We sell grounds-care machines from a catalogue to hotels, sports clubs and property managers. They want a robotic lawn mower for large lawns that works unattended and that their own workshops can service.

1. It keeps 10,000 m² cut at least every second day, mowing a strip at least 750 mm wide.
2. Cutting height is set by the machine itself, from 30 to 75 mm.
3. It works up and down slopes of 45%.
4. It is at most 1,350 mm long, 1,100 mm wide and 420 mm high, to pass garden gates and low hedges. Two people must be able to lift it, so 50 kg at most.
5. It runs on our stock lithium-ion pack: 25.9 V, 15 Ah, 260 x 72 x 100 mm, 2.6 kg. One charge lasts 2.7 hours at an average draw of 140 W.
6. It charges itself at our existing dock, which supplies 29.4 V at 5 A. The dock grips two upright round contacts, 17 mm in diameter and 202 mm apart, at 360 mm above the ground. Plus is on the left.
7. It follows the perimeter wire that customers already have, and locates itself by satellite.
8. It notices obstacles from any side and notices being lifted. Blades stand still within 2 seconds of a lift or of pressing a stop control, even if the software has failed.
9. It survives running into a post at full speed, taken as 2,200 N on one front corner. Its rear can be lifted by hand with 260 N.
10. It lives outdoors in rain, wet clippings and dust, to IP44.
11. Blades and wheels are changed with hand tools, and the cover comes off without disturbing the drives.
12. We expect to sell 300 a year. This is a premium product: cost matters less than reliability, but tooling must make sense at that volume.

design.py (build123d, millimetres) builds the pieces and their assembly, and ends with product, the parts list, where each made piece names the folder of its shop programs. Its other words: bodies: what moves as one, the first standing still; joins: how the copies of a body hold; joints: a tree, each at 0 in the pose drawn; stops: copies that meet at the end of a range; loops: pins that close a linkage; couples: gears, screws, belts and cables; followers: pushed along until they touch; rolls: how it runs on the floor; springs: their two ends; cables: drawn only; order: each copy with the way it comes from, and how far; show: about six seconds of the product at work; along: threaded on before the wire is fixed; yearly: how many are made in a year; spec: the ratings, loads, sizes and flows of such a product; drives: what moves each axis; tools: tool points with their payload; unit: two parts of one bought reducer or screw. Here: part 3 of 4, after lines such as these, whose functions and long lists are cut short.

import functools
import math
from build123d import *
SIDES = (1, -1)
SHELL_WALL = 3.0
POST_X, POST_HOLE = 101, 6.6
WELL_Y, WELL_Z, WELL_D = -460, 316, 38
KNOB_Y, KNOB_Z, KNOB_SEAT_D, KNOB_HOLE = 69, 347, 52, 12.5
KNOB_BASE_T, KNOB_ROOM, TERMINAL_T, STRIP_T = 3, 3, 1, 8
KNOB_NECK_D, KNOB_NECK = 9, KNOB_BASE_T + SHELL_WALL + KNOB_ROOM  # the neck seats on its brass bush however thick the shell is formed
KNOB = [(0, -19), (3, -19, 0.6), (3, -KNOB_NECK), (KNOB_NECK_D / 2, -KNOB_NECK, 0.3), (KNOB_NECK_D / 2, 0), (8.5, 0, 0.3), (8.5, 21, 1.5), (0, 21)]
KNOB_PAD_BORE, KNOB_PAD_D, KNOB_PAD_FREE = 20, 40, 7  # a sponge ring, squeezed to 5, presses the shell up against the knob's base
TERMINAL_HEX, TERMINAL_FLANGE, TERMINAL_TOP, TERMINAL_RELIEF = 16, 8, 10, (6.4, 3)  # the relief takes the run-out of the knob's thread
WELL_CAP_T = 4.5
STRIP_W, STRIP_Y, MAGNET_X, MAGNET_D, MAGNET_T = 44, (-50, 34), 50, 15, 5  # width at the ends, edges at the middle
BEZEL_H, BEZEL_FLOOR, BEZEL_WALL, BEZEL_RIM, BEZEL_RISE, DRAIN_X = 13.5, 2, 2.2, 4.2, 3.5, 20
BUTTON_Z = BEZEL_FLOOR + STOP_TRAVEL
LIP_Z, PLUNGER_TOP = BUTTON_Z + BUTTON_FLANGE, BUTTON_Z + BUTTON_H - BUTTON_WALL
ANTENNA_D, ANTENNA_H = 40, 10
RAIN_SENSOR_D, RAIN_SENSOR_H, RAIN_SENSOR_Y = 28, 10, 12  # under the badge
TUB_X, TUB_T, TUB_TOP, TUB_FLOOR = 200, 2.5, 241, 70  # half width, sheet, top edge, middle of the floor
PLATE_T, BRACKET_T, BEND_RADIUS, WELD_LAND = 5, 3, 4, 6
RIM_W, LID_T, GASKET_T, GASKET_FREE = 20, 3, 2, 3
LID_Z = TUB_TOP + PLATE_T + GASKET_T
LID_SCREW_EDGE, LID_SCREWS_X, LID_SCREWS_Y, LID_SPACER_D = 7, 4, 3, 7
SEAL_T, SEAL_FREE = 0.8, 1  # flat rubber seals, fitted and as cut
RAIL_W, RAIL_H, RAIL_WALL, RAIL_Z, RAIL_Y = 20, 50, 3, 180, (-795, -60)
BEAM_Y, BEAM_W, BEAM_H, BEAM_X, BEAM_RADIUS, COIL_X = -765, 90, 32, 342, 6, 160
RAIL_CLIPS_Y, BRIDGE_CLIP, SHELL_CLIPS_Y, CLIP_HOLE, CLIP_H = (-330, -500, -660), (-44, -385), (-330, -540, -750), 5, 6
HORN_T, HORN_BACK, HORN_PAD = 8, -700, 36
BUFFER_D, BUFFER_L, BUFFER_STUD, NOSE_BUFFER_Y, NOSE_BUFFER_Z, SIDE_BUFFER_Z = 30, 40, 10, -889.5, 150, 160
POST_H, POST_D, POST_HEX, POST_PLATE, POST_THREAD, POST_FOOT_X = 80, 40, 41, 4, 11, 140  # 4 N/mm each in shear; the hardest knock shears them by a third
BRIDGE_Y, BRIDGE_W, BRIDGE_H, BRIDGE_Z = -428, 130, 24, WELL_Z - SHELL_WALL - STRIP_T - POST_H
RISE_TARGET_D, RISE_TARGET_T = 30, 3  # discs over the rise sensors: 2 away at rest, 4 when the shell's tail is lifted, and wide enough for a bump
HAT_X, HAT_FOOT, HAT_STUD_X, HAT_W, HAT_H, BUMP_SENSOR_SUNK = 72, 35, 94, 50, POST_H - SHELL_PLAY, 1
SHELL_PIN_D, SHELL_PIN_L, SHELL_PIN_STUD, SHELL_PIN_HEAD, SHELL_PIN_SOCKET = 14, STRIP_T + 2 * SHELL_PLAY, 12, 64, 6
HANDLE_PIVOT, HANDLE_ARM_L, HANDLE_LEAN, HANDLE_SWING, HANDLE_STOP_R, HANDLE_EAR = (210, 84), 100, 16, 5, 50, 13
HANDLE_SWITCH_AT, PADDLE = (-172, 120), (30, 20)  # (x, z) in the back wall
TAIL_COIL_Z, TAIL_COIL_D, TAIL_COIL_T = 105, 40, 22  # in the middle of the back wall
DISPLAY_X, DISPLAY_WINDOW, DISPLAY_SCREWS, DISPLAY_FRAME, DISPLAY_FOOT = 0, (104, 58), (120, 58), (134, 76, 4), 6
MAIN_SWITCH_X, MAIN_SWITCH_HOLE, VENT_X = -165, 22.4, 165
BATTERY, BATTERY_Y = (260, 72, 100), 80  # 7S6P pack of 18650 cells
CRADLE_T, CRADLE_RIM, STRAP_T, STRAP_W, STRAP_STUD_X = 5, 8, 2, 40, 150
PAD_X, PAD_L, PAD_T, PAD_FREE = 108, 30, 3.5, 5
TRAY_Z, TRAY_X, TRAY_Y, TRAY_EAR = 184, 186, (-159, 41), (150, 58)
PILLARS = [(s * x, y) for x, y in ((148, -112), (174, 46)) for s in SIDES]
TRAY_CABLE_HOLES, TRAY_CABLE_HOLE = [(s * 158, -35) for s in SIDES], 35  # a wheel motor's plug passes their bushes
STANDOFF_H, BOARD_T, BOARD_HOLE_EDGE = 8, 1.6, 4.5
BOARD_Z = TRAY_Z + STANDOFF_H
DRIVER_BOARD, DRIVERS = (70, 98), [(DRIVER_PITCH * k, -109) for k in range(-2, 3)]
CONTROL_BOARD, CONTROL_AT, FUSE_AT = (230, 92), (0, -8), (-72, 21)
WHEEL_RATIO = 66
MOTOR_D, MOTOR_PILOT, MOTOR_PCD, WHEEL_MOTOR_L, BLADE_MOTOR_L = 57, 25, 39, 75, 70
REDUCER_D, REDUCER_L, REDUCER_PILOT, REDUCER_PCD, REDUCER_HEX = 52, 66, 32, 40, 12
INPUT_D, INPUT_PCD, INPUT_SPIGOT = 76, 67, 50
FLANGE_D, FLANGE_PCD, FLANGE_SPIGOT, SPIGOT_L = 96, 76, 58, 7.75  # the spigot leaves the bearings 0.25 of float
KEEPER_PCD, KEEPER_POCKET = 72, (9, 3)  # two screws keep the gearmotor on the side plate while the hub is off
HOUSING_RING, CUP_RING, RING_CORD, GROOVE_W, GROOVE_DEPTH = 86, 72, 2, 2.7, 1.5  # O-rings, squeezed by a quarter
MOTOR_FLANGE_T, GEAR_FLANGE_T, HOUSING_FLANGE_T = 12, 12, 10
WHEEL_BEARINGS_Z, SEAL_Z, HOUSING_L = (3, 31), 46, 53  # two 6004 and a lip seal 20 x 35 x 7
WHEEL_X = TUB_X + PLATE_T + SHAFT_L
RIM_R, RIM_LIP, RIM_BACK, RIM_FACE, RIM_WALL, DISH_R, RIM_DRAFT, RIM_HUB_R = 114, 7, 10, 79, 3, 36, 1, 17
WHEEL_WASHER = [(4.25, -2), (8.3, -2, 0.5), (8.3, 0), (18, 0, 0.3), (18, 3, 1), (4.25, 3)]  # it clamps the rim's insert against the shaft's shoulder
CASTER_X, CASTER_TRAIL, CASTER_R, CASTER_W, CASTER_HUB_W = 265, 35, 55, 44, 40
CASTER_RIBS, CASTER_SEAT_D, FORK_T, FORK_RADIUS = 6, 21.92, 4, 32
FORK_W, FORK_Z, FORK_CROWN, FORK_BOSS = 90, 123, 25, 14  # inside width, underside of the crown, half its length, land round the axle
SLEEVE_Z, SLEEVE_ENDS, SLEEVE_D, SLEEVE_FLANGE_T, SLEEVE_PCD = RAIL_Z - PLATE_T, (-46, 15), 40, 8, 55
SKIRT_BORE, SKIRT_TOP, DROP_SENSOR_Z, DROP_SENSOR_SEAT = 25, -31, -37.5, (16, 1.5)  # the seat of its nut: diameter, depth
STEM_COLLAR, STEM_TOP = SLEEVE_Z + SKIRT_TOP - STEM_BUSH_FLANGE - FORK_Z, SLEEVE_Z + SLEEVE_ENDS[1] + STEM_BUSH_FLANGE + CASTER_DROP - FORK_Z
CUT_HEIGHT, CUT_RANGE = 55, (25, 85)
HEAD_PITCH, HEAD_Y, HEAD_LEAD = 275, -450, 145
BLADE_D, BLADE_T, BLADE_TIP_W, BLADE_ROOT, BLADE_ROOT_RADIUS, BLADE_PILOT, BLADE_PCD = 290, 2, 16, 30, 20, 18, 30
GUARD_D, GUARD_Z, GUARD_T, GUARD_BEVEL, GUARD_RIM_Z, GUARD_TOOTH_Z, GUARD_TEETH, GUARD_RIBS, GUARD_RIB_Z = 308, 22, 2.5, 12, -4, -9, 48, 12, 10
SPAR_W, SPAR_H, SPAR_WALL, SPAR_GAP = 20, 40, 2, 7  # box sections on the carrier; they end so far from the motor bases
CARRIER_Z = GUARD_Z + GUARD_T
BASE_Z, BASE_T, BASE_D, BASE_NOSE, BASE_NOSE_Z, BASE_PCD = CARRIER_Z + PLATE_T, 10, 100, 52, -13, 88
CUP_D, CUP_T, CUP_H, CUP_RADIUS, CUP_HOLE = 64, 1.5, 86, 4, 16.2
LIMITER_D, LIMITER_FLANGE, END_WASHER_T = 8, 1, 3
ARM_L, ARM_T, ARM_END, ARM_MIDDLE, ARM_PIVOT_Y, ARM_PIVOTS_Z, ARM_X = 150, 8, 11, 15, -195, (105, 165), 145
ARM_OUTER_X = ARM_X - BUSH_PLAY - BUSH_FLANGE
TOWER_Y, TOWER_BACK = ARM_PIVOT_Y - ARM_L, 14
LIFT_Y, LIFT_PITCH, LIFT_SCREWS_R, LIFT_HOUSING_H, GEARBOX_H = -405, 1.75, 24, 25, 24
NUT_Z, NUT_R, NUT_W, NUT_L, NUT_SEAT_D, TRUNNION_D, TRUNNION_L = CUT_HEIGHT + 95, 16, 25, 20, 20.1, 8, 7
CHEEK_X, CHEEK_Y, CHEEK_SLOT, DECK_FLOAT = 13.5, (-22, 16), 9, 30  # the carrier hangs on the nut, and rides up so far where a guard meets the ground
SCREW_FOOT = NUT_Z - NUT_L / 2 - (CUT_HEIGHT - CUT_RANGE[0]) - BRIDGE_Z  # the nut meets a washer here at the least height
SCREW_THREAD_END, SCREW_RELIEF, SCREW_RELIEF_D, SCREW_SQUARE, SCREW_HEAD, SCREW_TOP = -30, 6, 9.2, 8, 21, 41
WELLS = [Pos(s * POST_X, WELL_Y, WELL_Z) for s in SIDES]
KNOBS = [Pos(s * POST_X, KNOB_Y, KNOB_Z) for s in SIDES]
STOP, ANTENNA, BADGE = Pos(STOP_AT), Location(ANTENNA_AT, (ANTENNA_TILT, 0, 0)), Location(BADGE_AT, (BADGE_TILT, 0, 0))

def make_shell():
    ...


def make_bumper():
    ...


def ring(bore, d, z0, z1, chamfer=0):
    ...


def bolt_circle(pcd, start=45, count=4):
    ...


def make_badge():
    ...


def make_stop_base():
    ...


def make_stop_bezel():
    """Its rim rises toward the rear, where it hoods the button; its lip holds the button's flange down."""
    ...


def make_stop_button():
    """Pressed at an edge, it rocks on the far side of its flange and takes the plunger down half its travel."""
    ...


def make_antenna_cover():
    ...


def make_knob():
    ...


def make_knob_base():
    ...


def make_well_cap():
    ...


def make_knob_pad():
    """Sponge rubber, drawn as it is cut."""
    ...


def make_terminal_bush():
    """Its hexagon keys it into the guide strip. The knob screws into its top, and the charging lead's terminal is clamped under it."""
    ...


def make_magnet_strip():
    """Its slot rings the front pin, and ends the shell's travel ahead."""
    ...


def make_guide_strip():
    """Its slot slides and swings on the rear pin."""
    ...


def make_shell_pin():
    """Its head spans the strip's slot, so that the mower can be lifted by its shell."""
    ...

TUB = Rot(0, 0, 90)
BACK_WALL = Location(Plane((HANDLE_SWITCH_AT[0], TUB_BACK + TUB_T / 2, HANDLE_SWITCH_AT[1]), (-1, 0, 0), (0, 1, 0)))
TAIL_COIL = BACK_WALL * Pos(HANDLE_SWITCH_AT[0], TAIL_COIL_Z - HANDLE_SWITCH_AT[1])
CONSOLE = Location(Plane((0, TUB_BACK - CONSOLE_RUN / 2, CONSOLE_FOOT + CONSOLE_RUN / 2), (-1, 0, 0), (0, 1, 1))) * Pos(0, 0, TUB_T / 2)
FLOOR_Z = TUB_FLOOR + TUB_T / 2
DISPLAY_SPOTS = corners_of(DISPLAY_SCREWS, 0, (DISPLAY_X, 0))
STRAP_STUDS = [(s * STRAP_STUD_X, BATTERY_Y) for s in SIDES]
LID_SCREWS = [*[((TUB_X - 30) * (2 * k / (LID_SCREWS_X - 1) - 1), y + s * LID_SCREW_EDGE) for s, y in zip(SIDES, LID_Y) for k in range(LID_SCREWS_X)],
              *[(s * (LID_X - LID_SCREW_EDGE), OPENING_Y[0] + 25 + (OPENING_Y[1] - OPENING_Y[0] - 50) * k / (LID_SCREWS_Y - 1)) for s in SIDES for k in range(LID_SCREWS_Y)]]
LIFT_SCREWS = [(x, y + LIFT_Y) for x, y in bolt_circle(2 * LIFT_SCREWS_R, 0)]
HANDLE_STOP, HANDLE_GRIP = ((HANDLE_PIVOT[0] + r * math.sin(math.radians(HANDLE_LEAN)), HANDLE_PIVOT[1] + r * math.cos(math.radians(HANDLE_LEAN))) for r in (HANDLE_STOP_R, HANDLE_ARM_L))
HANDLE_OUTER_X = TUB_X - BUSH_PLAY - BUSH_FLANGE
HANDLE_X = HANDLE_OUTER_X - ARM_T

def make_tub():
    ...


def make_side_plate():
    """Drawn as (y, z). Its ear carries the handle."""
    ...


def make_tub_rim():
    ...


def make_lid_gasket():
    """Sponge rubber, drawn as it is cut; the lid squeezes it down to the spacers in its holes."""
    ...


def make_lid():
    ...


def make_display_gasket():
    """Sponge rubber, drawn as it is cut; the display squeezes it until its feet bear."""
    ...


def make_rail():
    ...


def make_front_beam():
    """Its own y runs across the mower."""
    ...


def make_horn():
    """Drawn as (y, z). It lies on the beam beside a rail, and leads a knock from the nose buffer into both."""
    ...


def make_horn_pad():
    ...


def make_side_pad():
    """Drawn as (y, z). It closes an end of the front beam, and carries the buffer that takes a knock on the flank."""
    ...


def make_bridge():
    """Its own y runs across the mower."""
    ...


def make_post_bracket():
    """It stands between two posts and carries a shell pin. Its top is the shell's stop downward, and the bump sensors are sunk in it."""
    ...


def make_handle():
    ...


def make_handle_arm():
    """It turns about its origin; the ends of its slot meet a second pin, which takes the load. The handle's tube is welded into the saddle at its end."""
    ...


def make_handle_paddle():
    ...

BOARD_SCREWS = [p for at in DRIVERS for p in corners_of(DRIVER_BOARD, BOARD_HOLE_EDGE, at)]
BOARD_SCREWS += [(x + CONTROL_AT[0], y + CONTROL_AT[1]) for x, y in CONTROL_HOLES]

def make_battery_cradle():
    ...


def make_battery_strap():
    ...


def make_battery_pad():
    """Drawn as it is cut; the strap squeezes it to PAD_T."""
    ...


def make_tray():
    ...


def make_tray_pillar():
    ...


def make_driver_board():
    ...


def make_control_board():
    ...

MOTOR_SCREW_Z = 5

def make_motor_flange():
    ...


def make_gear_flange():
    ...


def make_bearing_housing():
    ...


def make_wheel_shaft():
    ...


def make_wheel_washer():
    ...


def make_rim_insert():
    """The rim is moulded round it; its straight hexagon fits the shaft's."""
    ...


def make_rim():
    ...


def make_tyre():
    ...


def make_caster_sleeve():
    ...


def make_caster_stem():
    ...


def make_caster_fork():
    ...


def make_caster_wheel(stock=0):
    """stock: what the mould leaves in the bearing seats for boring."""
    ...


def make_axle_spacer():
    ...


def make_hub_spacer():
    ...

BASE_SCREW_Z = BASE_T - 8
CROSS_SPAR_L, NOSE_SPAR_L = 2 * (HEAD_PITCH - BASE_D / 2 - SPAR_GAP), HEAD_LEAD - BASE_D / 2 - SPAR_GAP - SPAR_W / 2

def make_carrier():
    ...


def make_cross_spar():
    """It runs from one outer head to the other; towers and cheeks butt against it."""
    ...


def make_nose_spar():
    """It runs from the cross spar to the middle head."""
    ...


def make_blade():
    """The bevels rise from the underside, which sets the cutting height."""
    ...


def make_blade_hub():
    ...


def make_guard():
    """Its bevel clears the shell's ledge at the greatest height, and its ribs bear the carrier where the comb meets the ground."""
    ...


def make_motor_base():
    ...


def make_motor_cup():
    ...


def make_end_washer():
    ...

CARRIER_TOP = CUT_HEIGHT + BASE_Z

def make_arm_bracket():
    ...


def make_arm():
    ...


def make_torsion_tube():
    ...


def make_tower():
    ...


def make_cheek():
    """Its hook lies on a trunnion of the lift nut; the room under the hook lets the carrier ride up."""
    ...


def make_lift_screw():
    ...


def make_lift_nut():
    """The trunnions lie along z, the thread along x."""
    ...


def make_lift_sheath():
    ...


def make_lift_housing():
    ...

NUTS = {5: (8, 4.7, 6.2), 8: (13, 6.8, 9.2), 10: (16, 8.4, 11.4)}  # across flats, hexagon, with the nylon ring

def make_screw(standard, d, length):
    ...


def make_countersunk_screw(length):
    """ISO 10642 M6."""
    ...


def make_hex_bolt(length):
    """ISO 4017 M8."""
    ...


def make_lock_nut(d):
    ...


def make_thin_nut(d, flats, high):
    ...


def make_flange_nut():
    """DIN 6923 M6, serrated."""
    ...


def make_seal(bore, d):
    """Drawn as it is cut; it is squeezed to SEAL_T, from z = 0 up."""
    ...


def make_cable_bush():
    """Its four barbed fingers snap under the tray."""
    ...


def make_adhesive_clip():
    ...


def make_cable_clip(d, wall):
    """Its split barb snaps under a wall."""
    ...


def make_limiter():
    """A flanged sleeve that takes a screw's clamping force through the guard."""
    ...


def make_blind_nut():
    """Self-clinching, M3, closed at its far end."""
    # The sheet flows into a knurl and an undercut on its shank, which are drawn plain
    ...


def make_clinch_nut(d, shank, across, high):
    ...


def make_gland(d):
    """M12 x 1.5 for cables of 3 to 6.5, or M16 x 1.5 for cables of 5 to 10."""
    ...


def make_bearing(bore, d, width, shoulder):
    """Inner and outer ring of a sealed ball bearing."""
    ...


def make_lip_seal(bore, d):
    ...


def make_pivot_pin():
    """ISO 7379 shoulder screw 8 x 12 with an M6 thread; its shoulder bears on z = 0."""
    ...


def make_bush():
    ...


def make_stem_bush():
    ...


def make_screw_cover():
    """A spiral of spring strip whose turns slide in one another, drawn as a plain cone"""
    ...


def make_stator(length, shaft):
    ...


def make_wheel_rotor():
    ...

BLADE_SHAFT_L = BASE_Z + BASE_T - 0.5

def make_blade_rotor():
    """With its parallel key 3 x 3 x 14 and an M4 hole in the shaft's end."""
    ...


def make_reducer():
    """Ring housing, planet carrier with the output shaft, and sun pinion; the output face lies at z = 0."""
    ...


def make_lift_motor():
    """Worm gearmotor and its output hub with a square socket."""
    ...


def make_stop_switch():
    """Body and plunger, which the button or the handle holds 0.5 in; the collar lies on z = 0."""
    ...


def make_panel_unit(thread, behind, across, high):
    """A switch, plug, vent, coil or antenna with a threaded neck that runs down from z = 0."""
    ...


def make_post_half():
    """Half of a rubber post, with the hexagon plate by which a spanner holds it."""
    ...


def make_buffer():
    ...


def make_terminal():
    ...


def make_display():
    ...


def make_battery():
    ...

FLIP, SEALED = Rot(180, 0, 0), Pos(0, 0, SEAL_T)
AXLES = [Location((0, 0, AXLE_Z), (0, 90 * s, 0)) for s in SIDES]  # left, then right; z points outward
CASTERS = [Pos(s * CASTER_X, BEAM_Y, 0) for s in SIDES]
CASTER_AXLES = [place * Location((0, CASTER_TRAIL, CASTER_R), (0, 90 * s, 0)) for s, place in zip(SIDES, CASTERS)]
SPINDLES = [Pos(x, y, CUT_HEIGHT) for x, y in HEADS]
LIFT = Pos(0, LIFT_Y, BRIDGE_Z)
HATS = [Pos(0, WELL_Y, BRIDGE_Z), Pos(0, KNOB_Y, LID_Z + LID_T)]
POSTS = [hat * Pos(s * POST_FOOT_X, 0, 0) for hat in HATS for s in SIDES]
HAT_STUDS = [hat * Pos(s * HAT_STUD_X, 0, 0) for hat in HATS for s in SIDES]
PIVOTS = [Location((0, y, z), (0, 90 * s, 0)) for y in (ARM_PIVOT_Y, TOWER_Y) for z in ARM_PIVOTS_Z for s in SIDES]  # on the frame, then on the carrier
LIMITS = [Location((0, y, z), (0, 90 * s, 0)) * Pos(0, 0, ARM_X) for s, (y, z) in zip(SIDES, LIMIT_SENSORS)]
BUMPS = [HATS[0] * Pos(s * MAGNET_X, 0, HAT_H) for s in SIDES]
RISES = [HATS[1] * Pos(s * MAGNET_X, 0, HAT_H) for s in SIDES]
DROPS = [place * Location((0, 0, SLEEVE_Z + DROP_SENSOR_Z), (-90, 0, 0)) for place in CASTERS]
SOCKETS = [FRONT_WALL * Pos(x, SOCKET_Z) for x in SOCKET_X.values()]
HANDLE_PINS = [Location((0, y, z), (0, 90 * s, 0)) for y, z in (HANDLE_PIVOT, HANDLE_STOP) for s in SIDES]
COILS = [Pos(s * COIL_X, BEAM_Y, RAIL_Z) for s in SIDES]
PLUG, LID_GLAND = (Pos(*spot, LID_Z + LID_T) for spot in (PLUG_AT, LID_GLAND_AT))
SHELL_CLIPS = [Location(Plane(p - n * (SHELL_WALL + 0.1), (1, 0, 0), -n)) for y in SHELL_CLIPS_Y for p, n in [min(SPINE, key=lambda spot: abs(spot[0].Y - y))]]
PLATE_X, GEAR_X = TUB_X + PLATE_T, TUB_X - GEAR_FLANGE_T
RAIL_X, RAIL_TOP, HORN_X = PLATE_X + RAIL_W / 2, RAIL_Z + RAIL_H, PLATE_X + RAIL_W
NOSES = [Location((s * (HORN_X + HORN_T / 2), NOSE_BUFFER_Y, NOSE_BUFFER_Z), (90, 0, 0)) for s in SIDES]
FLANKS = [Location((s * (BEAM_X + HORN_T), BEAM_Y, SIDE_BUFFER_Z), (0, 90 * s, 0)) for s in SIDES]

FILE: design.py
RAIN_SENSOR = BADGE * Pos(0, RAIN_SENSOR_Y, -SHELL_WALL) * FLIP
MOTOR_X = GEAR_X - REDUCER_L - MOTOR_FLANGE_T
MOTOR_Z = BASE_Z + BASE_T
STRIP_Z, GUIDE_Z = (hat.position.Z + POST_H for hat in HATS)
TERMINALS = [Pos(s * POST_X, KNOB_Y, GUIDE_Z) for s in SIDES]
SENSOR_L, PLUG_H, PLUG_BEHIND, SOCKET_H, SWITCH_BEHIND, NECK = 35, 22, 12, 36, 30, 14


def at(places, z=0, spots=((0, 0),), flip=False):
    """In each of these places, each of the spots at height z; flip turns the piece over."""
    return [place * Pos(x, y, z) * (FLIP if flip else Location()) for place in places for x, y in spots]


def upright(x, thickness, y=0, z=0):
    """Two plates drawn as (y, z), their inner faces at +x and -x."""
    return [Location(Plane.YZ.offset(x0)) * Pos(y, z) for x0 in (x, -x - thickness)]


if __name__ == "__main__":
    world = [Location()]
    tyre, rim, side_plate, rail, hat, pillar, driver = make_tyre(), make_rim(), make_side_plate(), make_rail(), make_post_bracket(), make_tray_pillar(), make_driver_board()
    shell_pin, knob, knob_base, well_cap, post, terminal = make_shell_pin(), make_knob(), make_knob_base(), make_well_cap(), make_post_half(), make_terminal()
    motor_flange, gear_flange, housing, shaft, wheel_washer = make_motor_flange(), make_gear_flange(), make_bearing_housing(), make_wheel_shaft(), make_wheel_washer()
    sleeve, stem, fork, caster_wheel, axle_spacer, hub_spacer = make_caster_sleeve(), make_caster_stem(), make_caster_fork(), make_caster_wheel(), make_axle_spacer(), make_hub_spacer()
    blade, hub, guard, base, cup, end_washer, limiter = make_blade(), make_blade_hub(), make_guard(), make_motor_base(), make_motor_cup(), make_end_washer(), make_limiter()
    horn, horn_pad, side_pad, buffer, battery_pad, cable_clip = make_horn(), make_horn_pad(), make_side_pad(), make_buffer(), make_battery_pad(), make_cable_clip(8, RAIL_WALL)
    knob_pad, terminal_bush, handle_arm, rim_insert, stem_bush = make_knob_pad(), make_terminal_bush(), make_handle_arm(), make_rim_insert(), make_stem_bush()
    bracket, arm, tube, tower, cheek, pin, bush = make_arm_bracket(), make_arm(), make_torsion_tube(), make_tower(), make_cheek(), make_pivot_pin(), make_bush()
    wheel_stator, wheel_rotor, blade_stator, blade_rotor = make_stator(WHEEL_MOTOR_L, 8), make_wheel_rotor(), make_stator(BLADE_MOTOR_L, 12), make_blade_rotor()
    (reducer, planets, sun), (lift_motor, lift_hub), (stop_switch, plunger) = make_reducer(), make_lift_motor(), make_stop_switch()
    b6004, b6001, b608 = make_bearing(20, 42, 12, 27), make_bearing(12, 28, 8, 17.1), make_bearing(8, 22, 7, 12.5)
    cap = {size: make_screw("ISO4762", *size) for size in ((4, 12), (4, 16), (4, 20), (4, 55), (5, 20), (6, 25), (8, 20))}
    button = {size: make_screw("ISO7380", *size) for size in ((3, 6), (3, 12), (4, 10), (4, 12), (5, 10), (5, 12), (5, 16), (6, 8), (8, 16))}
    nut = {d: make_lock_nut(d) for d in NUTS}
    m12_nut, m8_nut, gland, sensor, coil = make_thin_nut(12, 18, 6), make_thin_nut(8, 13, 4), make_gland(16), ring(0, 8, 0, SENSOR_L, 0.4), make_panel_unit(12, NECK, 22, 36)
    m16_nut, m20_nut, m16_seal, m20_seal, socket = make_thin_nut(16, 22, 5), make_thin_nut(20, 24, 5), make_seal(16, 19), make_seal(20, 30), make_panel_unit(20, PLUG_BEHIND, 30, SOCKET_H)
    short_stud, stud, long_stud, post_stud, standoff, magnet = ring(0, 5, 0, 12), ring(0, 5, 0, 15), ring(0, 5, 0, 18), ring(0, 8, 0, 12), ring(3, 4.2, 0, STANDOFF_H), ring(0, MAGNET_D, 0, MAGNET_T, 0.2)
    blind_nut, m4_clinch, m6_clinch, m8_clinch, m10_washer = make_blind_nut(), make_clinch_nut(4, 5.4, 7.9, 2), make_clinch_nut(6, 8.7, 11, 4), make_clinch_nut(8, 10.5, 12.7, 5.5), ring(10.5, 20, 0, 2)
    shell_clip, lid_spacer, rise_target = make_adhesive_clip(), ring(4.2, LID_SPACER_D, 0, GASKET_T), ring(0, RISE_TARGET_D, 0, RISE_TARGET_T, 0.2)
    housing_ring, cup_ring = (Torus((bore + RING_CORD) / 2, RING_CORD / 2) for bore in (HOUSING_RING, CUP_RING))
    wheel_seal, spindle_seal, well_screw, axle_bolt = make_lip_seal(20, 35), make_lip_seal(12, 22), make_countersunk_screw(20), make_hex_bolt(110)
    flange_nut, cable_bush, m4_seal, m6_seal, m12_seal = make_flange_nut(), make_cable_bush(), make_seal(4, 7), make_seal(6, 11), make_seal(12, 16)
    cup_tops, shaft_ends = at(SPINDLES, MOTOR_Z + CUP_H), at(SPINDLES + [LIFT * Pos(0, 0, SCREW_FOOT)], flip=True)
    housing_spots, blade_motor_spots = at(AXLES, PLATE_X + HOUSING_FLANGE_T, bolt_circle(FLANGE_PCD)), at(SPINDLES, BASE_Z + BASE_SCREW_Z, bolt_circle(MOTOR_PCD), True)
    stem_bushes = [place * end for place in CASTERS for end in (Pos(0, 0, SLEEVE_Z + SKIRT_TOP) * FLIP, Pos(0, 0, SLEEVE_Z + SLEEVE_ENDS[1]))]
    wheel_bearings = [place * Pos(0, 0, PLATE_X + z) for place in AXLES for z in WHEEL_BEARINGS_Z]
    roller_bearings = [place * Pos(0, 0, z) for place in CASTER_AXLES for z in (-CASTER_HUB_W / 2, CASTER_HUB_W / 2 - 7)]
    assembly = Compound(children=[
        Location() * make_shell(),  # Shell-1
        Location() * make_bumper(),  # Bumper-1
        BADGE * make_badge(),  # Badge-1
        RAIN_SENSOR * ring(0, RAIN_SENSOR_D, 0, RAIN_SENSOR_H, 0.5),  # Rain sensor-1
        STOP * make_stop_base(),  # Stop base-1
        STOP * make_stop_bezel(),  # Stop bezel-1
        STOP * Pos(0, 0, BUTTON_Z) * make_stop_button(),  # Stop button-1
        STOP * Pos(0, 0, BEZEL_FLOOR) * stop_switch,  # Stop switch-1
        STOP * Pos(0, 0, BEZEL_FLOOR) * plunger,  # Stop plunger-1
        STOP * Pos(0, 0, -SHELL_WALL) * FLIP * make_thin_nut(16, 24, 8),  # Stop nut-1
        ANTENNA * make_antenna_cover(),  # Antenna cover-1
        ANTENNA * make_panel_unit(12, NECK, ANTENNA_D, ANTENNA_H),  # Antenna-1
        ANTENNA * Pos(0, 0, -SHELL_WALL) * FLIP * m12_nut,  # Antenna nut-1
        *[p * knob for p in at(KNOBS, KNOB_BASE_T)],  # Charging knob
        KNOBS[0] * knob_base,  # Plus base-1
        KNOBS[1] * knob_base,  # Minus base-1
        *[p * well_cap for p in WELLS],  # Well cap
        *[p * well_screw for p in at(WELLS, WELL_CAP_T)],  # Well screw
        Pos(0, WELL_Y, STRIP_Z) * make_magnet_strip(),  # Magnet strip-1
        Pos(0, KNOB_Y, GUIDE_Z) * make_guide_strip(),  # Guide strip-1
        *[Pos(s * MAGNET_X, WELL_Y, STRIP_Z + STRIP_T - MAGNET_T) * magnet for s in SIDES],  # Magnet
        *[Pos(s * POST_X, WELL_Y, STRIP_Z) * FLIP * m6_clinch for s in SIDES],  # Well nut
        *[p * shell_clip for p in SHELL_CLIPS],  # Shell clip
        *[p * terminal_bush for p in TERMINALS],  # Terminal bush
        *[p * knob_pad for p in at(TERMINALS, (STRIP_T + KNOB_Z - SHELL_WALL - GUIDE_Z - KNOB_PAD_FREE) / 2)],  # Knob pad
        *[p * terminal for p in at(TERMINALS, -TERMINAL_FLANGE - TERMINAL_T)],  # Ring terminal
        *[p * button[6, 8] for p in at(TERMINALS, -TERMINAL_FLANGE - TERMINAL_T, flip=True)],  # Terminal screw
        *[p * post for p in POSTS],  # Post foot
        *[p * post for p in at(POSTS, POST_H, flip=True)],  # Post head
        *[p * post_stud for p in at(POSTS, -BRACKET_T)],  # Post stud
        *[p * button[8, 16] for p in at(POSTS, POST_H + STRIP_T)],  # Post screw
        *[p * hat for p in HATS],  # Post bracket
        *[p * stud for p in at(HAT_STUDS, -BRACKET_T)],  # Bracket stud
        *[p * nut[5] for p in at(HAT_STUDS, PLATE_T)],  # Bracket nut
        *[p * shell_pin for p in at(HATS, HAT_H)],  # Shell pin
        *[p * m8_clinch for p in at(HATS, HAT_H - PLATE_T, flip=True)],  # Shell pin nut
        *[p * sensor for p in at(BUMPS, -BUMP_SENSOR_SUNK, flip=True)],  # Bump sensor
        *[p * m8_nut for p in at(BUMPS, -PLATE_T, flip=True)],  # Bump sensor nut
        *[p * sensor for p in at(RISES, flip=True)],  # Rise sensor
        *[p * m8_nut for p in at(RISES, -PLATE_T, flip=True)],  # Rise sensor nut
        *[Pos(s * MAGNET_X, KNOB_Y, GUIDE_Z) * rise_target for s in SIDES],  # Rise target
        TUB * make_tub(),  # Tub-1
        *[p * side_plate for p in upright(TUB_X, PLATE_T)],  # Side plate
        Pos(0, 0, TUB_TOP) * make_tub_rim(),  # Tub rim-1
        *[Pos(s * RAIL_X, RAIL_Y[1], RAIL_Z + RAIL_H / 2) * Rot(90, 0, 0) * rail for s in SIDES],  # Rail
        Pos(0, BEAM_Y, RAIL_Z) * TUB * make_front_beam(),  # Front beam-1
        *[p * horn for p in upright(HORN_X, HORN_T)],  # Horn
        *[p * horn_pad for p in at(NOSES, -HORN_T)],  # Horn pad
        *[p * buffer for p in NOSES],  # Nose buffer
        *[p * side_pad for p in upright(BEAM_X, HORN_T, BEAM_Y)],  # Side pad
        *[p * buffer for p in FLANKS],  # Side buffer
        Pos(0, BRIDGE_Y, BRIDGE_Z) * TUB * make_bridge(),  # Bridge-1
        *[Pos(s * RAIL_X, y, RAIL_TOP) * cable_clip for s in SIDES for y in RAIL_CLIPS_Y],  # Rail clip
        Pos(*BRIDGE_CLIP, BRIDGE_Z) * make_cable_clip(8, BRACKET_T),  # Bridge clip-1
        *[p * bracket for p in upright(ARM_X, PLATE_T)],  # Arm bracket
        Pos(0, 0, LID_Z - (GASKET_T + GASKET_FREE) / 2) * make_lid_gasket(),  # Lid gasket-1
        *[p * lid_spacer for p in at(world, LID_Z - GASKET_T, LID_SCREWS)],  # Lid spacer
        Pos(0, 0, LID_Z) * make_lid(),  # Lid-1
        *[p * button[4, 10] for p in at(world, LID_Z + LID_T, LID_SCREWS)],  # Lid screw
        PLUG * m20_seal,  # Plug seal-1
        PLUG * SEALED * make_panel_unit(20, PLUG_BEHIND, 30, PLUG_H),  # Service plug-1
        PLUG * Pos(0, 0, -LID_T) * FLIP * m20_nut,  # Plug nut-1
        LID_GLAND * m12_seal,  # Lid gland seal-1
        LID_GLAND * SEALED * make_gland(12),  # Lid gland-1
        LID_GLAND * Pos(0, 0, -LID_T) * FLIP * m12_nut,  # Lid gland nut-1
        *[p * m20_seal for p in SOCKETS],  # Socket seal
        *[p * SEALED * socket for p in SOCKETS],  # Bulkhead socket
        *[p * m20_nut for p in at(SOCKETS, -TUB_T, flip=True)],  # Socket nut
        *[p * m16_seal for p in cup_tops],  # Gland seal
        *[p * SEALED * gland for p in cup_tops],  # Gland
        *[p * m16_nut for p in at(cup_tops, -CUP_T, flip=True)],  # Gland nut
        Location((0, *HANDLE_GRIP), (0, 90, 0)) * make_handle(),  # Handle-1
        *[p * Rot(0, 0, -HANDLE_LEAN) * handle_arm for p in upright(HANDLE_X, ARM_T, *HANDLE_PIVOT)],  # Handle arm
        BACK_WALL * Pos(HANDLE_X + HANDLE_SWITCH_AT[0], 0, SEAL_T + PLUNGER_TOP - BEZEL_FLOOR) * Rot(0, 0, 180) * make_handle_paddle(),  # Handle paddle-1
        *[p * bush for p in at(HANDLE_PINS[:2], HANDLE_OUTER_X)],  # Handle bush
        *[p * pin for p in at(HANDLE_PINS, TUB_X, flip=True)],  # Handle pin
        *[p * flange_nut for p in at(HANDLE_PINS, PLATE_X)],  # Handle nut
        BACK_WALL * m16_seal,  # Handle switch seal-1
        BACK_WALL * SEALED * stop_switch,  # Handle switch-1
        BACK_WALL * SEALED * plunger,  # Handle plunger-1
        BACK_WALL * Pos(0, 0, -TUB_T) * FLIP * m16_nut,  # Handle switch nut-1
        TAIL_COIL * m12_seal,  # Tail coil seal-1
        TAIL_COIL * SEALED * make_panel_unit(12, NECK, TAIL_COIL_D, TAIL_COIL_T),  # Tail coil-1
        TAIL_COIL * Pos(0, 0, -TUB_T) * FLIP * m12_nut,  # Tail coil nut-1
        CONSOLE * Pos(DISPLAY_X, 0, (GASKET_T - GASKET_FREE) / 2) * make_display_gasket(),  # Display gasket-1
        CONSOLE * Pos(DISPLAY_X, 0, GASKET_T) * make_display(),  # Display-1
        *[p * button[3, 12] for p in at([CONSOLE], GASKET_T + DISPLAY_FRAME[2], DISPLAY_SPOTS)],  # Display screw
        *[p * blind_nut for p in at([CONSOLE], -TUB_T, DISPLAY_SPOTS, True)],  # Display nut
        CONSOLE * Pos(MAIN_SWITCH_X, 0) * make_seal(22, 27),  # Switch seal-1
        CONSOLE * Pos(MAIN_SWITCH_X, 0) * SEALED * make_panel_unit(22, SWITCH_BEHIND, 27, 8),  # Main switch-1
        CONSOLE * Pos(MAIN_SWITCH_X, 0, -TUB_T) * FLIP * make_thin_nut(22, 27, 4),  # Switch nut-1
        CONSOLE * Pos(VENT_X, 0) * m12_seal,  # Vent seal-1
        CONSOLE * Pos(VENT_X, 0) * SEALED * make_panel_unit(12, 10, 17, 7),  # Vent-1
        CONSOLE * Pos(VENT_X, 0, -TUB_T) * FLIP * m12_nut,  # Vent nut-1
        *[p * coil for p in at(COILS, -PLATE_T, flip=True)],  # Wire coil
        *[p * m12_nut for p in COILS],  # Coil nut
        Pos(0, BATTERY_Y, FLOOR_Z) * make_battery(),  # Battery-1
        Pos(0, BATTERY_Y, FLOOR_Z) * make_battery_cradle(),  # Battery cradle-1
        *[Pos(s * PAD_X, BATTERY_Y, FLOOR_Z + BATTERY[2] + PAD_T - PAD_FREE) * battery_pad for s in SIDES],  # Battery pad
        Pos(0, BATTERY_Y, FLOOR_Z + CRADLE_T) * make_battery_strap(),  # Battery strap-1
        *[p * long_stud for p in at(world, FLOOR_Z - TUB_T, STRAP_STUDS)],  # Strap stud
        *[p * nut[5] for p in at(world, FLOOR_Z + CRADLE_T + STRAP_T, STRAP_STUDS)],  # Strap nut
        *[p * pillar for p in at(world, FLOOR_Z, PILLARS)],  # Tray pillar
        *[p * short_stud for p in at(world, FLOOR_Z - TUB_T, PILLARS)],  # Pillar stud
        *[p * button[5, 12] for p in at(world, TRAY_Z + TUB_T, PILLARS)],  # Pillar screw
        Pos(0, 0, TRAY_Z) * make_tray(),  # Tray-1
        *[p * cable_bush for p in at(world, TRAY_Z + TUB_T, TRAY_CABLE_HOLES)],  # Cable bush

        *[p * standoff for p in at(world, TRAY_Z, BOARD_SCREWS)],  # Standoff
        *[p * driver for p in at(world, BOARD_Z, DRIVERS)],  # Driver board
        Pos(*CONTROL_AT, BOARD_Z) * make_control_board(),  # Control board-1
        *[p * button[3, 6] for p in at(world, BOARD_Z + BOARD_T, BOARD_SCREWS)],  # Board screw
        *[p * wheel_stator for p in at(AXLES, MOTOR_X)],  # Wheel motor
        *[p * wheel_rotor for p in at(AXLES, MOTOR_X)],  # Wheel rotor
        *[p * motor_flange for p in at(AXLES, MOTOR_X)],  # Motor flange
        *[p * cap[4, 12] for p in at(AXLES, MOTOR_X + MOTOR_SCREW_Z, bolt_circle(MOTOR_PCD, 0))],  # Wheel motor screw
        *[p * cap[4, 20] for p in at(AXLES, MOTOR_X, bolt_circle(INPUT_PCD), True)],  # Motor flange screw
        *[p * reducer for p in at(AXLES, GEAR_X)],  # Reducer
        *[p * planets for p in at(AXLES, GEAR_X)],  # Planet carrier
        *[p * sun for p in at(AXLES, GEAR_X)],  # Sun pinion
        *[p * gear_flange for p in at(AXLES, TUB_X)],  # Gear flange
        *[p * cap[5, 20] for p in at(AXLES, TUB_X, bolt_circle(REDUCER_PCD, 0))],  # Reducer screw
        *[p * button[4, 12] for p in at(AXLES, PLATE_X, bolt_circle(KEEPER_PCD, 0, 2))],  # Keeper screw
        *[p * housing for p in at(AXLES, PLATE_X)],  # Bearing housing
        *[p * housing_ring for p in at(AXLES, PLATE_X + GROOVE_DEPTH / 2)],  # Housing O-ring
        *[p * m6_seal for p in housing_spots],  # Housing screw seal
        *[p * SEALED * cap[6, 25] for p in housing_spots],  # Housing screw
        *[p * b6004[0] for p in wheel_bearings],  # Wheel bearing inner
        *[p * b6004[1] for p in wheel_bearings],  # Wheel bearing outer
        *[p * wheel_seal for p in at(AXLES, PLATE_X + SEAL_Z)],  # Wheel seal
        *[p * shaft for p in at(AXLES, PLATE_X)],  # Wheel shaft
        *[p * rim for p in at(AXLES, WHEEL_X)],  # Rim
        *[p * rim_insert for p in at(AXLES, WHEEL_X)],  # Rim insert
        *[p * tyre for p in at(AXLES, WHEEL_X)],  # Tyre
        *[p * wheel_washer for p in at(AXLES, WHEEL_X + RIM_WALL)],  # Wheel washer
        *[p * cap[8, 20] for p in at(AXLES, WHEEL_X + RIM_WALL + WHEEL_WASHER[-1][1])],  # Wheel screw
        *[p * sleeve for p in at(CASTERS, SLEEVE_Z)],  # Caster sleeve
        *[p * button[5, 12] for p in at(CASTERS, RAIL_Z, bolt_circle(SLEEVE_PCD))],  # Sleeve screw
        *[p * stem_bush for p in stem_bushes],  # Stem bush
        *[p * sensor for p in at(DROPS, SKIRT_BORE / 2)],  # Drop sensor
        *[p * m8_nut for p in at(DROPS, SLEEVE_D / 2 - DROP_SENSOR_SEAT[1])],  # Drop sensor nut
        *[p * stem for p in at(CASTERS, FORK_Z)],  # Caster stem
        *[p * m10_washer for p in at(CASTERS, FORK_Z + STEM_TOP)],  # Stem washer
        *[p * nut[10] for p in at(CASTERS, FORK_Z + STEM_TOP + 2)],  # Stem nut
        *[p * fork for p in CASTERS],  # Caster fork
        *[p * caster_wheel for p in CASTER_AXLES],  # Caster wheel
        *[p * b608[0] for p in roller_bearings],  # Caster bearing inner
        *[p * b608[1] for p in roller_bearings],  # Caster bearing outer
        *[p * hub_spacer for p in at(CASTER_AXLES, 7 - CASTER_HUB_W / 2)],  # Hub spacer
        *[p * Pos(0, 0, z) * axle_spacer for p in CASTER_AXLES for z in (-FORK_W / 2, CASTER_HUB_W / 2)],  # Axle spacer
        *[p * axle_bolt for p in at(CASTER_AXLES, FORK_W / 2 + FORK_T)],  # Caster axle
        *[p * nut[8] for p in at(CASTER_AXLES, -FORK_W / 2 - FORK_T, flip=True)],  # Axle nut
        Pos(0, 0, CUT_HEIGHT + CARRIER_Z) * make_carrier(),  # Carrier-1
        Location(Plane.YZ.offset(-CROSS_SPAR_L / 2)) * Pos(HEAD_Y, CARRIER_TOP + SPAR_H / 2) * make_cross_spar(),  # Cross spar-1
        Location((0, HEAD_Y - SPAR_W / 2, CARRIER_TOP + SPAR_H / 2), (90, 0, 0)) * make_nose_spar(),  # Nose spar-1
        *[p * tower for p in upright(ARM_X, PLATE_T, TOWER_Y)],  # Tower
        *[p * cheek for p in upright(CHEEK_X, PLATE_T, LIFT_Y)],  # Cheek
        *[p * base for p in at(SPINDLES, BASE_Z)],  # Motor base
        *[p * spindle_seal for p in at(SPINDLES, BASE_Z, flip=True)],  # Spindle seal
        *[p * Rot(0, 0, 45) * blade_stator for p in at(SPINDLES, MOTOR_Z, flip=True)],  # Blade motor
        *[p * blade_rotor for p in at(SPINDLES, MOTOR_Z, flip=True)],  # Blade rotor
        *[p * m4_seal for p in blade_motor_spots],  # Motor screw seal
        *[p * SEALED * cap[4, 16] for p in blade_motor_spots],  # Blade motor screw
        *[p * cup_ring for p in at(SPINDLES, MOTOR_Z - GROOVE_DEPTH / 2)],  # Cup O-ring
        *[p * cup for p in at(SPINDLES, MOTOR_Z)],  # Motor cup
        *[p * button[4, 10] for p in at(SPINDLES, MOTOR_Z + CUP_T, bolt_circle(BASE_PCD))],  # Cup screw
        *[p * guard for p in SPINDLES],  # Guard
        *[p * limiter for p in at(SPINDLES, GUARD_Z, bolt_circle(BASE_PCD, 0))],  # Guard sleeve
        *[p * button[5, 16] for p in at(SPINDLES, GUARD_Z - LIMITER_FLANGE, bolt_circle(BASE_PCD, 0), True)],  # Guard screw
        *[p * hub for p in SPINDLES],  # Blade hub
        *[p * end_washer for p in shaft_ends],  # End washer
        *[p * button[4, 12] for p in at(shaft_ends, END_WASHER_T)],  # End screw
        *[p * blade for p in SPINDLES],  # Blade
        *[p * button[5, 10] for p in at(SPINDLES, 0, bolt_circle(BLADE_PCD, 0), True)],  # Blade screw
        *[p * arm for z in ARM_PIVOTS_Z for p in upright(ARM_OUTER_X - ARM_T, ARM_T, ARM_PIVOT_Y - ARM_L / 2, z)],  # Arm
        *[Location((0, ARM_PIVOT_Y - ARM_L / 2, z), (0, 90, 0)) * tube for z in ARM_PIVOTS_Z],  # Torsion tube
        *[p * bush for p in at(PIVOTS, ARM_OUTER_X)],  # Bush
        *[p * pin for p in at(PIVOTS, ARM_X, flip=True)],  # Pivot pin
        *[p * flange_nut for p in at(PIVOTS, ARM_X + PLATE_T)],  # Pivot nut
        *[p * sensor for p in LIMITS],  # Limit sensor
        *[p * m8_nut for p in at(LIMITS, PLATE_T)],  # Limit sensor nut
        LIFT * make_lift_housing(),  # Lift housing-1
        LIFT * b6001[0],  # Lift bearing inner-1
        LIFT * b6001[1],  # Lift bearing outer-1
        LIFT * make_lift_screw(),  # Lift screw-1
        Location((0, LIFT_Y, NUT_Z), (0, 90, 0)) * make_lift_nut(),  # Lift nut-1
        Pos(0, LIFT_Y, NUT_Z - NUT_L / 2) * make_lift_sheath(),  # Lift sheath-1
        Pos(0, LIFT_Y, NUT_Z + NUT_L / 2) * make_screw_cover(),  # Screw cover-1
        LIFT * Pos(0, 0, LIFT_HOUSING_H) * lift_motor,  # Lift motor-1
        LIFT * Pos(0, 0, LIFT_HOUSING_H) * lift_hub,  # Lift motor hub-1
        *[p * cap[4, 55] for p in at(world, BRIDGE_Z + LIFT_HOUSING_H + GEARBOX_H, LIFT_SCREWS)],  # Lift motor screw
        *[p * m4_clinch for p in at(world, BRIDGE_Z - BRACKET_T, LIFT_SCREWS, True)],  # Lift motor nut
    ])


# ---- The product
def each(name, count, k=0):
    """The names of count copies; k picks the next so many."""
    return [f"{name}-{k * count + i + 1}" for i in range(count)]


def one(k, *names):
    return [f"{name}-{k + 1}" for name in names]


def made(folder, material, finish, **more):
    return {"folder": folder, "material": material, "finish": finish, **more}


def bought(name, finish=None, **more):
    return {"bought": name, **({"finish": finish} if finish else {}), **more}


def thread(male, d, pitch, z0, z1, spots=((0, 0),)):
    return [{"male": male, "d": d, "pitch": pitch, "from": [x, y, z0], "to": [x, y, z1]} for x, y in spots]


def put(copies, way=None, travel=60, **more):
    return {"put": [copies] if isinstance(copies, str) else copies, **({"from": list(way), "travel": travel} if way else {}), **more}


def group(name, *steps):
    return {"group": name, "steps": list(steps)}


def stainless(name):
    return bought(name, "stainless steel", material="stainless steel 304")


SHEET_ALLOY, BAR_ALLOY, BLACK, BARE = "aluminium 5052-H32", "aluminium 6061-T6", "black paint", "aluminium"
WHEEL_MOTOR = "brushless motor 57 mm 24 V 150 W 4000 rpm 0.36 Nm with Hall sensors"
BLADE_MOTOR = "brushless motor 57 mm 24 V 125 W 3000 rpm 0.4 Nm with Hall sensors and keyed shaft"
REDUCER = f"planetary reducer 52 mm, three stages, {WHEEL_RATIO}:1, 25 Nm, 40 Nm peak"
LIFT_MOTOR = "DC motor with worm gear 24 V 20 W 100 rpm 1 Nm with encoder, sealed, IP65"
POST = "rubber buffer 40 x 80, 50 Shore A, hexagon plates with M8 at both ends"  # one piece of rubber, drawn as two halves that slide at its middle
STOP_SWITCH = "stop switch 16 mm, spring preloaded to 10 N, stroke 6, two contacts that open at 1.5, 24 V 3 A, IP67"
PROXIMITY_SENSOR = "inductive proximity sensor M8 x 1, range 3 on all metals, 10 to 30 V, NPN, IP67"
PIECES = {
    "Shell": made("shell", "ASA", "#2c3242 paint"),
    "Bumper": made("bumper", "rubber EPDM", "black rubber"),
    "Badge": made("badge", SHEET_ALLOY, "#b9a04c paint"),
    "Stop base": made("stop_base", "ABS", "black plastic"),
    "Stop bezel": made("stop_bezel", "ASA", "black plastic"),
    "Stop button": made("stop_button", "ASA", "#d0323a plastic"),
    "Antenna cover": made("antenna_cover", "ASA", "black plastic"),
    "Charging knob": made("charging_knob", "stainless steel 303", "stainless steel", threads=thread(True, 6, 1, KNOB[0][1], -KNOB_NECK - 1.5)),
    "Plus base": made("knob_base", "acetal (POM)", "#c8423c plastic"),
    "Minus base": made("knob_base", "acetal (POM)", "black plastic"),
    "Well cap": made("well_cap", "acetal (POM)", "black plastic"),
    "Magnet strip": made("magnet_strip", SHEET_ALLOY, BARE),
    "Guide strip": made("guide_strip", "ABS", "black plastic"),
    "Terminal bush": made("terminal_bush", "brass C360", "brass"),
    "Knob pad": made("knob_pad", "foam", "black foam"),
    "Shell pin": made("shell_pin", BAR_ALLOY, BARE, threads=thread(True, 8, 1.25, -SHELL_PIN_STUD, -2.4)),
    "Post bracket": made("post_bracket", SHEET_ALLOY, BLACK),
    "Tub": made("tub", SHEET_ALLOY, BLACK),
    "Side plate": made("side_plate", SHEET_ALLOY, BLACK),
    "Tub rim": made("tub_rim", SHEET_ALLOY, BLACK),
    "Rail": made("rail", "aluminium 6063-T6", BLACK),
    "Front beam": made("front_beam", SHEET_ALLOY, BLACK),
    "Horn": made("horn", SHEET_ALLOY, BLACK),
    "Horn pad": made("horn_pad", SHEET_ALLOY, BLACK),
    "Side pad": made("side_pad", SHEET_ALLOY, BLACK),
    "Bridge": made("bridge", SHEET_ALLOY, BLACK),
    "Arm bracket": made("arm_bracket", SHEET_ALLOY, BLACK),
    "Lid gasket": made("lid_gasket", "foam", "black foam"),
    "Lid": made("lid", SHEET_ALLOY, BLACK),
    "Display gasket": made("display_gasket", "foam", "black foam"),
    "Handle": made("handle", "aluminium 6063-T6", BLACK),
    "Handle arm": made("handle_arm", SHEET_ALLOY, BLACK),
    "Handle paddle": made("handle_paddle", SHEET_ALLOY, BLACK),
    "Battery cradle": made("battery_cradle", "ABS", "black plastic"),
    "Battery pad": made("battery_pad", "foam", "dark grey foam"),
    "Battery strap": made("battery_strap", SHEET_ALLOY, BARE),
    "Tray pillar": made("tray_pillar", BAR_ALLOY, BARE),
    "Tray": made("tray", SHEET_ALLOY, BARE),
    "Driver board": made("driver_board", "FR4", "green"),
    "Control board": made("control_board", "FR4", "green"),
    "Motor flange": made("motor_flange", BAR_ALLOY, BARE),
    "Gear flange": made("gear_flange", BAR_ALLOY, BARE),
    "Bearing housing": made("bearing_housing", BAR_ALLOY, BARE),
    "Wheel shaft": made("wheel_shaft", "stainless steel 303", "stainless steel"),
    "Rim": made("rim", "PA6-GF30", "#bdb588 paint"),
    "Rim insert": made("rim_insert", BAR_ALLOY, BARE),
    "Tyre": made("tyre", "rubber NR", "black rubber"),
    "Wheel washer": made("wheel_washer", "stainless steel 303", "stainless steel"),
    "Caster sleeve": made("caster_sleeve", BAR_ALLOY, BARE),
    "Caster stem": made("caster_stem", "stainless steel 304", "stainless steel"),
    "Caster fork": made("caster_fork", "stainless steel 304", "stainless steel"),
    "Caster wheel": made("caster_wheel", "PA6-GF30", "black plastic"),
    "Hub spacer": made("hub_spacer", "stainless steel 303", "stainless steel"),
    "Axle spacer": made("axle_spacer", "stainless steel 303", "stainless steel"),
    "Carrier": made("carrier", SHEET_ALLOY, BARE),
    "Cross spar": made("cross_spar", "aluminium 6063-T6", BARE),
    "Nose spar": made("nose_spar", "aluminium 6063-T6", BARE),
    "Tower": made("tower", SHEET_ALLOY, BARE),
    "Cheek": made("cheek", SHEET_ALLOY, BARE),
    "Motor base": made("motor_base", BAR_ALLOY, BARE),
    "End washer": made("end_washer", "stainless steel 303", "stainless steel"),
    "Motor cup": made("motor_cup", "aluminium 3003-H14", BARE),
    "Guard": made("guard", "PP", "black plastic"),
    "Blade hub": made("blade_hub", BAR_ALLOY, BARE),
    "Blade": made("blade", "stainless steel 420", "stainless steel"),
    "Arm": made("arm", SHEET_ALLOY, BARE),
    "Torsion tube": made("torsion_tube", "aluminium 6063-T6", BARE),
    "Lift housing": made("lift_housing", BAR_ALLOY, BARE),
    "Lift screw": made("lift_screw", "stainless steel 303", "stainless steel", threads=thread(True, 12, LIFT_PITCH, SCREW_FOOT, SCREW_THREAD_END)),
    "Lift nut": made("lift_nut", "phosphor bronze", "bronze", threads=[{"male": False, "d": 12, "pitch": LIFT_PITCH, "from": [-NUT_L / 2, 0, 0], "to": [NUT_L / 2, 0, 0]}]),
    "Lift sheath": made("lift_sheath", BAR_ALLOY, BARE),
    "Wheel motor": bought(WHEEL_MOTOR, "black paint", grams=850, threads=thread(False, 4, 0.7, 0, -10, bolt_circle(MOTOR_PCD, 0))),
    "Wheel rotor": bought(WHEEL_MOTOR, "steel", grams=280),
    "Reducer": bought(REDUCER, "steel", grams=620, threads=thread(False, 5, 0.8, 0, -11, bolt_circle(REDUCER_PCD, 0)) + thread(False, 4, 0.7, -REDUCER_L, 8 - REDUCER_L, bolt_circle(INPUT_PCD))),
    "Planet carrier": bought(REDUCER, "steel", grams=480),
    "Sun pinion": bought(REDUCER, "steel", grams=6),
    "Blade motor": bought(BLADE_MOTOR, "black paint", grams=760, threads=thread(False, 4, 0.7, 0, -10, bolt_circle(MOTOR_PCD, 0))),
    "Blade rotor": bought(BLADE_MOTOR, "steel", grams=280, threads=thread(False, 4, 0.7, BLADE_SHAFT_L, BLADE_SHAFT_L - 13)),
    "Lift motor": bought(LIFT_MOTOR, "zinc steel", grams=340),
    "Lift motor hub": bought(LIFT_MOTOR, "steel", grams=40),
    **{name: bought(STOP_SWITCH, "black plastic", grams=14, threads=thread(True, 16, 1.5, 0, -16)) for name in ("Stop switch", "Handle switch")},
    **{name: bought(STOP_SWITCH, "red plastic", grams=2) for name in ("Stop plunger", "Handle plunger")},
    "Battery": bought("lithium-ion battery 25.9 V 15 Ah, 40 A, with protection board, fuse and thermistor", "#2a55a8 plastic", grams=2600),
    "Display": bought("touch display 4.3 inch with keypad, 5 V 1 W, IP65", "black plastic", grams=140),
    "Main switch": bought("main switch 22 mm, 32 V 40 A, IP67", "#2f62c8 plastic", grams=45, threads=thread(True, 22, 1, 0, -16)),
    "Switch nut": bought("lock nut M22 x 1", "black plastic", grams=3, threads=thread(False, 22, 1, 0, 4)),
    "Service plug": bought("panel socket M20 with its keyed plug, 6 poles and three coaxial, 32 V 10 A, IP67", "black plastic", grams=30, threads=thread(True, 20, 1.5, 0, -PLUG_BEHIND)),
    "Bulkhead socket": bought("panel socket M20 with its keyed plug, 3 poles of 20 A and 9 of 3 A, 32 V, IP67", "black plastic", grams=35, threads=thread(True, 20, 1.5, 0, -PLUG_BEHIND)),
    **{name: bought(f"lock nut M{d} x 1.5", "black plastic", grams=3, threads=thread(False, d, 1.5, 0, 5)) for name, d in (("Plug nut", 20), ("Socket nut", 20), ("Gland nut", 16), ("Handle switch nut", 16))},
    "Vent": bought("pressure vent M12 x 1.5, IP68", "black plastic", grams=3, threads=thread(True, 12, 1.5, 0, -10)),
    "Antenna": bought("puck antenna for satellite, mobile network and Bluetooth, 3.3 V", "dark grey plastic", grams=45, threads=thread(True, 12, 1.5, 0, -NECK)),
    "Rain sensor": bought("potted capacitive rain sensor that reads through a plastic wall, 10 to 30 V, NPN, IP67", "black plastic", grams=15),
    "Wire coil": bought("potted pickup coil 100 mH on ferrite, with shielded lead", "black plastic", grams=40, threads=thread(True, 12, 1.5, 0, -NECK)),
    "Tail coil": bought("potted pickup coil 100 mH on ferrite that lies across its neck, with shielded lead", "black plastic", grams=40, threads=thread(True, 12, 1.5, 0, -NECK)),
    # Each reads which way, and how far, its magnet has moved. Less what the inertial unit's tilt accounts for, 3 mm level is a bump; a rise is the shell being lifted.
    "Bump sensor": bought("three-axis Hall position sensor M8 x 1, 5 V, SENT output, IP67", "stainless steel", grams=10, threads=thread(True, 8, 1, 0, SENSOR_L)),
    **{name: bought(PROXIMITY_SENSOR, "stainless steel", grams=10, threads=thread(True, 8, 1, 0, SENSOR_L)) for name in ("Limit sensor", "Drop sensor", "Rise sensor")},
    **{name: bought(POST, "black rubber", grams=95, threads=thread(False, 8, 1.25, 0, POST_THREAD)) for name in ("Post foot", "Post head")},
    **{name: bought("rubber stop buffer 30 x 40, 55 Shore A, stud M8 x 10 with locking patch", "black rubber", material="rubber NR", grams=45, threads=thread(True, 8, 1.25, 0, -BUFFER_STUD)) for name in ("Nose buffer", "Side buffer")},
    "Screw cover": bought("telescopic spring cover for a screw of 12, 25 across, free length 110, closed 25", "stainless steel", material="stainless spring steel 301", grams=25),
    "Shell pin nut": bought("self-clinching nut M8", "stainless steel", material="stainless steel 304", threads=thread(False, 8, 1.25, -0.9, 5.5)),
    "Shell clip": bought("self-adhesive clip 16 x 16 for cables of 6", "black plastic", material="PA6"),
    "Lid spacer": bought("spacer ring 4.2 x 7 x 2", BARE, material=BAR_ALLOY),
    "Rise target": bought(f"disc {RISE_TARGET_D} x {RISE_TARGET_T}", BARE, material=BAR_ALLOY),
    "Guard sleeve": bought("flanged compression limiter for M5, 2.5 long", "brass", material="brass C360"),
    "Display nut": bought("blind self-clinching nut M3", "stainless steel", material="stainless steel 304", threads=thread(False, 3, 0.5, -0.9, 6)),
    **{name: bought(f"push-in clip for cables of 8 and a hole of {CLIP_HOLE}", "black plastic", material="PA6") for name in ("Rail clip", "Bridge clip")},
    "Ring terminal": bought("ring terminal M6", "brass", material="copper", grams=2),
    "Magnet": bought(f"MAGNET {MAGNET_D}x{MAGNET_T}"),
    **{f"{name} bearing {part}": bought(f"BEARING {size} 2RS", "steel", grams=round(grams * share))
       for name, size, grams in (("Wheel", 6004, 69), ("Lift", 6001, 22), ("Caster", 608, 12)) for part, share in (("inner", 0.3), ("outer", 0.7))},
    **{name: bought(f"sealing washer {size} x 1", "black rubber", material="rubber NBR", grams=0.2)
       for name, size in (("Gland seal", "16 x 19"), ("Handle switch seal", "16 x 19"), ("Lid gland seal", "12 x 16"), ("Vent seal", "12 x 16"), ("Tail coil seal", "12 x 16"), ("Plug seal", "20 x 30"), ("Socket seal", "20 x 30"), ("Switch seal", "22 x 27"))},
    **{name: bought(f"bonded seal {size}", "black rubber", material="rubber NBR")  # the screw clamps a steel ring that is drawn as one with its rubber lip
       for name, size in (("Motor screw seal", "M4"), ("Housing screw seal", "M6"))},
    "Cable bush": bought(f"snap bushing for a hole of {TRAY_CABLE_HOLE}", "black plastic", material="PA6", grams=2),
    **{name: bought("serrated flange nut DIN 6923 M6", "stainless steel", material="stainless steel 304", grams=3, threads=thread(False, 6, 1, 0, 6)) for name in ("Pivot nut", "Handle nut")},
    "Wheel seal": bought("lip seal DIN 3760 20 x 35 x 7", "black rubber", material="rubber NBR", grams=7),
    "Spindle seal": bought("lip seal DIN 3760 12 x 22 x 7", "black rubber", material="rubber NBR", grams=4),
    "Housing O-ring": bought(f"ORING {HOUSING_RING}x{RING_CORD}"), "Cup O-ring": bought(f"ORING {CUP_RING}x{RING_CORD}"),
    **{name: bought("flanged polymer bush 8 x 10 x 9", "dark grey plastic", material="PA6", grams=1) for name in ("Bush", "Handle bush")},
    "Stem bush": bought("flanged polymer bush 15 x 17 x 12", "dark grey plastic", material="PA6", grams=1),
    **{name: bought("shoulder screw ISO 7379 8 x 12 M6", "stainless steel", material="stainless steel 304", grams=13, threads=thread(True, 6, 1, 0, -11)) for name in ("Pivot pin", "Handle pin")},
    "Gland": bought("GLAND M16", "black plastic"), "Lid gland": bought("GLAND M12", "black plastic"),
    "Standoff": bought("STANDOFF M3x8"), "Lift motor nut": bought("CLINCH M4"),
    **{name: stainless(size) for size, names in {
        "STUD M5x12": ["Pillar stud"], "STUD M5x15": ["Bracket stud"], "STUD M5x18": ["Strap stud"], "STUD M8x12": ["Post stud"], "CLINCH M6": ["Well nut"], "ISO7089 M10": ["Stem washer"], "ISO4017 M8x110": ["Caster axle"],
        "ISO4035 M8x1": ["Bump sensor nut", "Limit sensor nut", "Drop sensor nut", "Rise sensor nut"], "ISO4035 M12x1.5": ["Lid gland nut", "Antenna nut", "Coil nut", "Vent nut", "Tail coil nut"], "ISO4035 M16x1.5": ["Stop nut"],
        "ISO7040 M5": ["Bracket nut", "Strap nut"], "ISO7040 M8": ["Axle nut"], "ISO7040 M10": ["Stem nut"]}.items() for name in names},
    **{name: stainless(f"{size} with locking patch") for size, names in {
        "ISO4762 M4x12": ["Wheel motor screw"], "ISO4762 M4x16": ["Blade motor screw"], "ISO4762 M4x20": ["Motor flange screw"], "ISO4762 M4x55": ["Lift motor screw"],
        "ISO4762 M5x20": ["Reducer screw"], "ISO4762 M6x25": ["Housing screw"], "ISO4762 M8x20": ["Wheel screw"],
        "ISO7380 M3x6": ["Board screw"], "ISO7380 M3x12": ["Display screw"], "ISO7380 M4x10": ["Lid screw", "Cup screw"], "ISO7380 M4x12": ["End screw", "Keeper screw"], "ISO7380 M5x10": ["Blade screw"],
        "ISO7380 M5x12": ["Pillar screw", "Sleeve screw"], "ISO7380 M5x16": ["Guard screw"], "ISO7380 M6x8": ["Terminal screw"], "ISO7380 M8x16": ["Post screw"], "ISO10642 M6x20": ["Well screw"]}.items() for name in names},
}

HANDS, BLADES, LEVELS = ("left", "right"), ("left blade", "middle blade", "right blade"), ("lower arms", "upper arms")
BODIES = {
    "frame": ["Tub-1"],
    "shell": ["Shell-1", "Bumper-1", "Badge-1", "Rain sensor-1", "Stop base-1", "Stop bezel-1", "Stop switch-1", "Stop nut-1", "Antenna cover-1", "Antenna-1", "Antenna nut-1", "Plus base-1", "Minus base-1", "Magnet strip-1", "Guide strip-1",
              *[c for name in ("Charging knob", "Knob pad", "Terminal bush", "Ring terminal", "Terminal screw", "Well cap", "Well screw", "Well nut", "Magnet", "Rise target") for c in each(name, 2)],
              *each("Shell clip", len(SHELL_CLIPS)), *each("Post head", 4), *each("Post screw", 4)],
    "stop button": ["Stop button-1", "Stop plunger-1"],
    "handle": ["Handle-1", "Handle paddle-1", *each("Handle arm", 2), *each("Handle bush", 2)],
    "handle plunger": ["Handle plunger-1"],
    "carrier": ["Carrier-1", "Cross spar-1", "Nose spar-1", *each("Tower", 2), *each("Cheek", 2), *each("Pivot pin", 4, 1), *each("Pivot nut", 4, 1),
                *[c for name in ("Motor base", "Spindle seal", "Blade motor", "Cup O-ring", "Motor cup", "Gland", "Gland seal", "Gland nut", "Guard") for c in each(name, 3)], *[c for name in ("Motor screw seal", "Blade motor screw", "Cup screw", "Guard sleeve", "Guard screw") for c in each(name, 12)]],
    "lift nut": ["Lift nut-1", "Lift sheath-1"],
    "lift screw": ["Lift screw-1", "Lift bearing inner-1", "Lift motor hub-1", "End washer-4", "End screw-4"],
    **{name: [*each("Arm", 2, k), f"Torsion tube-{k + 1}", *each("Bush", 2, k), *each("Bush", 2, k + 2)] for k, name in enumerate(LEVELS)},
    **{name: [*one(k, "Blade rotor", "Blade hub", "Blade", "End washer", "End screw"), *each("Blade screw", 4, k)] for k, name in enumerate(BLADES)},
    **{f"{hand} wheel": [*one(k, "Wheel shaft", "Planet carrier", "Rim", "Rim insert", "Tyre", "Wheel washer", "Wheel screw"), *each("Wheel bearing inner", 2, k)] for k, hand in enumerate(HANDS)},
    **{f"{hand} rotor": one(k, "Wheel rotor", "Sun pinion") for k, hand in enumerate(HANDS)},
    **{f"{hand} fork": [*one(k, "Caster fork", "Caster stem", "Stem washer", "Stem nut", "Caster axle", "Axle nut", "Hub spacer"), *[c for name in ("Caster bearing inner", "Axle spacer") for c in each(name, 2, k)]] for k, hand in enumerate(HANDS)},
    **{f"{hand} caster": [f"Caster wheel-{k + 1}", *each("Caster bearing outer", 2, k)] for k, hand in enumerate(HANDS)},
}
